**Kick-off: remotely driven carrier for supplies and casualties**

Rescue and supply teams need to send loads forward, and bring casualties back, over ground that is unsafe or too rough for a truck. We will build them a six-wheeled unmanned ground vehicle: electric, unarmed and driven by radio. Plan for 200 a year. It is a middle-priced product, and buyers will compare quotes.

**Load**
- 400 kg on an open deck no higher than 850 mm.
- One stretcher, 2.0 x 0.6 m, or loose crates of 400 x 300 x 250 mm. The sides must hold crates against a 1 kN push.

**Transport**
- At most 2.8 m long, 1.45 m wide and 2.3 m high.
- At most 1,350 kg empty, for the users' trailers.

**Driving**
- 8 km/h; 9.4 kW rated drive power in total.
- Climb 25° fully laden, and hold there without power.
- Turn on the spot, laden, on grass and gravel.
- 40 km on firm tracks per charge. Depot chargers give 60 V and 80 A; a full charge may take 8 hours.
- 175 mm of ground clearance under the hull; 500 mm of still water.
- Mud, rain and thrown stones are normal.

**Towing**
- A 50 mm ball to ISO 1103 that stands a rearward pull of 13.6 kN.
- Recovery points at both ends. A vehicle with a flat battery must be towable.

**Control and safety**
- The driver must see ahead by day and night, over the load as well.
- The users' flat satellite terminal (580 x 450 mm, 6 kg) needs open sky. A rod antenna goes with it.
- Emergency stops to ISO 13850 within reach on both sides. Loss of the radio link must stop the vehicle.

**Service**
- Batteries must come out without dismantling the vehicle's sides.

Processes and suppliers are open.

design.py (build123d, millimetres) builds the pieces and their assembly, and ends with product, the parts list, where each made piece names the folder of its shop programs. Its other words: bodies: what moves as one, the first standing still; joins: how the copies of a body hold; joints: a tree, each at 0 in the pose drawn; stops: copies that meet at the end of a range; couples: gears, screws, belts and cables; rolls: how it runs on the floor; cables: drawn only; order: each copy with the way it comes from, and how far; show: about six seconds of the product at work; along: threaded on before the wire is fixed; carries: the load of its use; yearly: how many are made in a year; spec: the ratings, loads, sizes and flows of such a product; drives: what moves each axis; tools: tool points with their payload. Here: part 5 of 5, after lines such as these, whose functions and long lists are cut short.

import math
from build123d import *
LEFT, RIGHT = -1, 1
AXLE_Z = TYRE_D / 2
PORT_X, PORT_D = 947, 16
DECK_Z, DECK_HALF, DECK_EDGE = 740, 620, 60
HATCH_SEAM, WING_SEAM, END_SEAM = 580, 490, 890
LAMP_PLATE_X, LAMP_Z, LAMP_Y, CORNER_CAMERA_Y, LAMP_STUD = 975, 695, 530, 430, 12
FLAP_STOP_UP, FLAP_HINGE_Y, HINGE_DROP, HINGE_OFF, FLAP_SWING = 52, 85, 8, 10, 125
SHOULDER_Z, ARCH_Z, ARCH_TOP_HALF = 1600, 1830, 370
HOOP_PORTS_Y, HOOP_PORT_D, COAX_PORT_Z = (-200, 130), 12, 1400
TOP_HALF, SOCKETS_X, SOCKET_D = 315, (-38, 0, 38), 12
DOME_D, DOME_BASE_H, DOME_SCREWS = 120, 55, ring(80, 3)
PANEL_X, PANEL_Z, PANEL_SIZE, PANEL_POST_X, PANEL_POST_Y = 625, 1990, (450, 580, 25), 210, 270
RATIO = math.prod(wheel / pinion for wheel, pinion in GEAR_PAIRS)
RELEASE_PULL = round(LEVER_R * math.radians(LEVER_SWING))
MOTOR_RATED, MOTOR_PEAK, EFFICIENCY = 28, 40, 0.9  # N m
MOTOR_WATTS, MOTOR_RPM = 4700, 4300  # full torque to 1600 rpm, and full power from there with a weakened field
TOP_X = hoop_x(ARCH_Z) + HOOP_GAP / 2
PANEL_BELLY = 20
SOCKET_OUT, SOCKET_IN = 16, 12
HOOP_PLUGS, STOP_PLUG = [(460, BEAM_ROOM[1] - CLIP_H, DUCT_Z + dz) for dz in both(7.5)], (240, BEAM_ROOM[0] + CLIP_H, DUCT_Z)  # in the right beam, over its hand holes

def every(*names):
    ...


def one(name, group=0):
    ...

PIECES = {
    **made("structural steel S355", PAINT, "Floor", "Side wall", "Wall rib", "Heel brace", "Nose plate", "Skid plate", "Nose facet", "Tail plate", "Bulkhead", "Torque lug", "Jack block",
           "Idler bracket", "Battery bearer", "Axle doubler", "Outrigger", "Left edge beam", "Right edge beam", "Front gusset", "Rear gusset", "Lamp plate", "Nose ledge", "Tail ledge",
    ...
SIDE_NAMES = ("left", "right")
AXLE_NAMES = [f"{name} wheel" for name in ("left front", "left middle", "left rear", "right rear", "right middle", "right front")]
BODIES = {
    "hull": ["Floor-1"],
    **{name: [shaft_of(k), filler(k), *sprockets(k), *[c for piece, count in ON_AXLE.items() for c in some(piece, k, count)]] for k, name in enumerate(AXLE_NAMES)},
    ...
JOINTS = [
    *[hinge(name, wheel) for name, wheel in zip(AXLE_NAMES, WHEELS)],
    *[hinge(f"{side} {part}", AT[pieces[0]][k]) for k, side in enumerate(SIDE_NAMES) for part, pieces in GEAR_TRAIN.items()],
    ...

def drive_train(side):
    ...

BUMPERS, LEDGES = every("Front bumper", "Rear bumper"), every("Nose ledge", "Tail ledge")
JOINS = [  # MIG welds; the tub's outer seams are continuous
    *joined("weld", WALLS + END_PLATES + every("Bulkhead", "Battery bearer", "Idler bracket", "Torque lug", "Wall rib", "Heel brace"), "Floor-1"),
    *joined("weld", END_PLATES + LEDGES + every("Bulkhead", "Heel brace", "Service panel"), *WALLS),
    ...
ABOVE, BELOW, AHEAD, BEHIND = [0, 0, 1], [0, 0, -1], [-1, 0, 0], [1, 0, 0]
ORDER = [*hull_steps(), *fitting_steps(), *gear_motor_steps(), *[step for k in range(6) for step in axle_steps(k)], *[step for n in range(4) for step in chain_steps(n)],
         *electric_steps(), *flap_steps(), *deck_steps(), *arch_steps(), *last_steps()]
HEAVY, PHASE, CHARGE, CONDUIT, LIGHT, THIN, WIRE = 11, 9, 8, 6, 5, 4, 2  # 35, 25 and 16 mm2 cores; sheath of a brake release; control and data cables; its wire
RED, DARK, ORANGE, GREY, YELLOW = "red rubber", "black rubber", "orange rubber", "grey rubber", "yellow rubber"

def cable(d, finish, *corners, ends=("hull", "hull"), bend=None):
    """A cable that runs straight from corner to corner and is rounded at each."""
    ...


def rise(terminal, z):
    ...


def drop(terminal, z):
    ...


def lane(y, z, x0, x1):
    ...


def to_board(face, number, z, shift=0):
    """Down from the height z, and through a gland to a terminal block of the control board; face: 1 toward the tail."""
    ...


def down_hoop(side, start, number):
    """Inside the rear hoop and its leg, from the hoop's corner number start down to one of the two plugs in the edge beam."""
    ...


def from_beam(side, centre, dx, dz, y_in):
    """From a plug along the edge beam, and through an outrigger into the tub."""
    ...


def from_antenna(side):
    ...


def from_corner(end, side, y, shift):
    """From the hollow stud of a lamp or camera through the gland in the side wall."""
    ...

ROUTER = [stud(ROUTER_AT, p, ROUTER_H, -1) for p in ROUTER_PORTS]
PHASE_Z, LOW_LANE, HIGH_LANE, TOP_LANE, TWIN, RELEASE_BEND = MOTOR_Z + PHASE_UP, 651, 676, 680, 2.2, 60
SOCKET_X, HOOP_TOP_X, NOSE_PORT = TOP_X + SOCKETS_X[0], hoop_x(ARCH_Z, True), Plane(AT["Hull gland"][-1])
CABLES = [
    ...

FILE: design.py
    cable(THIN, DARK, *from_corner(1, RIGHT, LAMP_Y, -TWIN), *lane(201, TOP_LANE, 880, -800), *to_board(-1, 3, 660, TWIN)),
    cable(THIN, DARK, *from_corner(-1, LEFT, LAMP_Y, -TWIN), (-945, -200, 620), (-930, 110, 590), *to_board(-1, 4, 590, -TWIN)),
    cable(THIN, DARK, *from_corner(-1, RIGHT, LAMP_Y, -TWIN), *to_board(-1, 4, 610, TWIN)),
    # cameras and radio gear
    cable(THIN, GREY, *from_corner(-1, LEFT, CORNER_CAMERA_Y, TWIN), (-960, -270, 650), *drop(ROUTER[9], 600)),
    cable(THIN, GREY, *from_corner(-1, RIGHT, CORNER_CAMERA_Y, TWIN), (-965, 60, 640), *drop(ROUTER[6], 610)),
    cable(THIN, GREY, *from_corner(1, LEFT, CORNER_CAMERA_Y, TWIN), (955, -262, 662), (890, -232, 662), *lane(-229, TOP_LANE, 800, -640), (-720, -232, 664), *drop(ROUTER[5], 650)),
    cable(THIN, GREY, *from_corner(1, RIGHT, CORNER_CAMERA_Y, TWIN)[:2], (PORT_X + TWIN, -205, LAMP_Z), *lane(-222, 673, 890, -700), *drop(ROUTER[10], 655)),
    cable(LIGHT, GREY, *[NOSE_PORT.origin + NOSE_PORT.z_dir * run for run in (36, -56)], *drop(ROUTER[7], 620)),
    cable(LIGHT, DARK, *rise((PANEL_X, 0, PANEL_Z - PANEL_BELLY), 1930), (SOCKET_X - 20, -330, 1900), (SOCKET_X, -368, 1880), (SOCKET_X, -368, ARCH_Z), (SOCKET_X, -TOP_HALF - SOCKET_OUT, ARCH_Z)),
    cable(LIGHT, DARK, (SOCKET_X, SOCKET_IN - TOP_HALF, ARCH_Z), *lane(HOOP_PORTS_Y[0], ARCH_Z, SOCKET_X, HOOP_TOP_X + 4), *down_hoop(LEFT, 2, 0)),
    cable(LIGHT, GREY, (TOP_X, DOME_D / 2, ARCH_Z), *lane(HOOP_PORTS_Y[1], ARCH_Z, TOP_X, HOOP_TOP_X + 4), *down_hoop(RIGHT, 2, 0)),
    *[cable(LIGHT, DARK, *from_antenna(side)) for side in (LEFT, RIGHT)],
    cable(LIGHT, DARK, *from_beam(LEFT, HOOP_PLUGS[0], -3, -4, 300), (-540, -245, 660), *drop(ROUTER[1], 630)),
    cable(LIGHT, DARK, *from_beam(LEFT, HOOP_PLUGS[1], -3, 4, 290), (-540, -240, 672), *drop(ROUTER[3], 640)),
    cable(LIGHT, GREY, *from_beam(RIGHT, HOOP_PLUGS[0], -3, -4, 300), (-540, 245, 660), (-720, 170, 630), *drop(ROUTER[2], 620)),
    cable(LIGHT, DARK, *from_beam(RIGHT, HOOP_PLUGS[1], -3, 4, 290), (-540, 240, 672), (-750, 180, 640), *drop(ROUTER[4], 630)),
]

product = {
    "name": "Six-wheeled electric cargo and stretcher carrier",
    "yearly": 200,
    "pieces": PIECES,
    "bodies": BODIES,
    "joins": JOINS,
    "joints": JOINTS,
    "stops": [*[{"joint": f"{side} flap", "at": angle, "between": pair} for k, side in enumerate(SIDE_NAMES)
                for angle, pair in ((0, [one("Tail flap", k), one("Gasket stop", k)]), (FLAP_SWING, [one("Latch wing", 1 + k), BUMPERS[1]]))],
              *[{"joint": f"{side} release", "at": pull, "between": [one("Release handle", k), one("Release body", k)]} for k, side in enumerate(SIDE_NAMES) for pull in (0, RELEASE_PULL)]],
    "couples": drive_train(0) + drive_train(1),
    "drives": [{"joint": f"{side} middle wheel", "by": [one("Motor stator", k), one("Motor rotor", k)], "rated": round(MOTOR_RATED * RATIO * EFFICIENCY),
                "peak": round(MOTOR_PEAK * RATIO * EFFICIENCY), "speed": MOTOR_RPM * 6 / RATIO, "brake": True} for k, side in enumerate(SIDE_NAMES)],
    "rolls": {"along": AHEAD, "wheels": [[name, one("Tyre", k)] for k, name in enumerate(AXLE_NAMES)]},
    "tools": [{"on": "Long cover-1", "at": [-HATCH_SEAM / 4, 0, DECK_Z], "payload_kg": 400}],
    "carries": [{"on": every("Long cover", "End cover"), "newtons": 3924}],
    "cables": CABLES,
    "order": ORDER,
    "show": [{"move": {"roll": 1500}, "seconds": 2.5}, {"light": True, "seconds": 0.5}, {"move": {"roll": 0}, "seconds": 2.5}],
    "spec": {"grams": 1100000, "size": [None, 1300, None], "volts": 60, "watts": 2 * MOTOR_WATTS,
             "loads": [{"on": "Tow ball-1", "newtons": round(2 * MOTOR_PEAK * RATIO * EFFICIENCY / AXLE_Z * 1000, -2), "way": BEHIND}]},  # the drives' whole pull
}
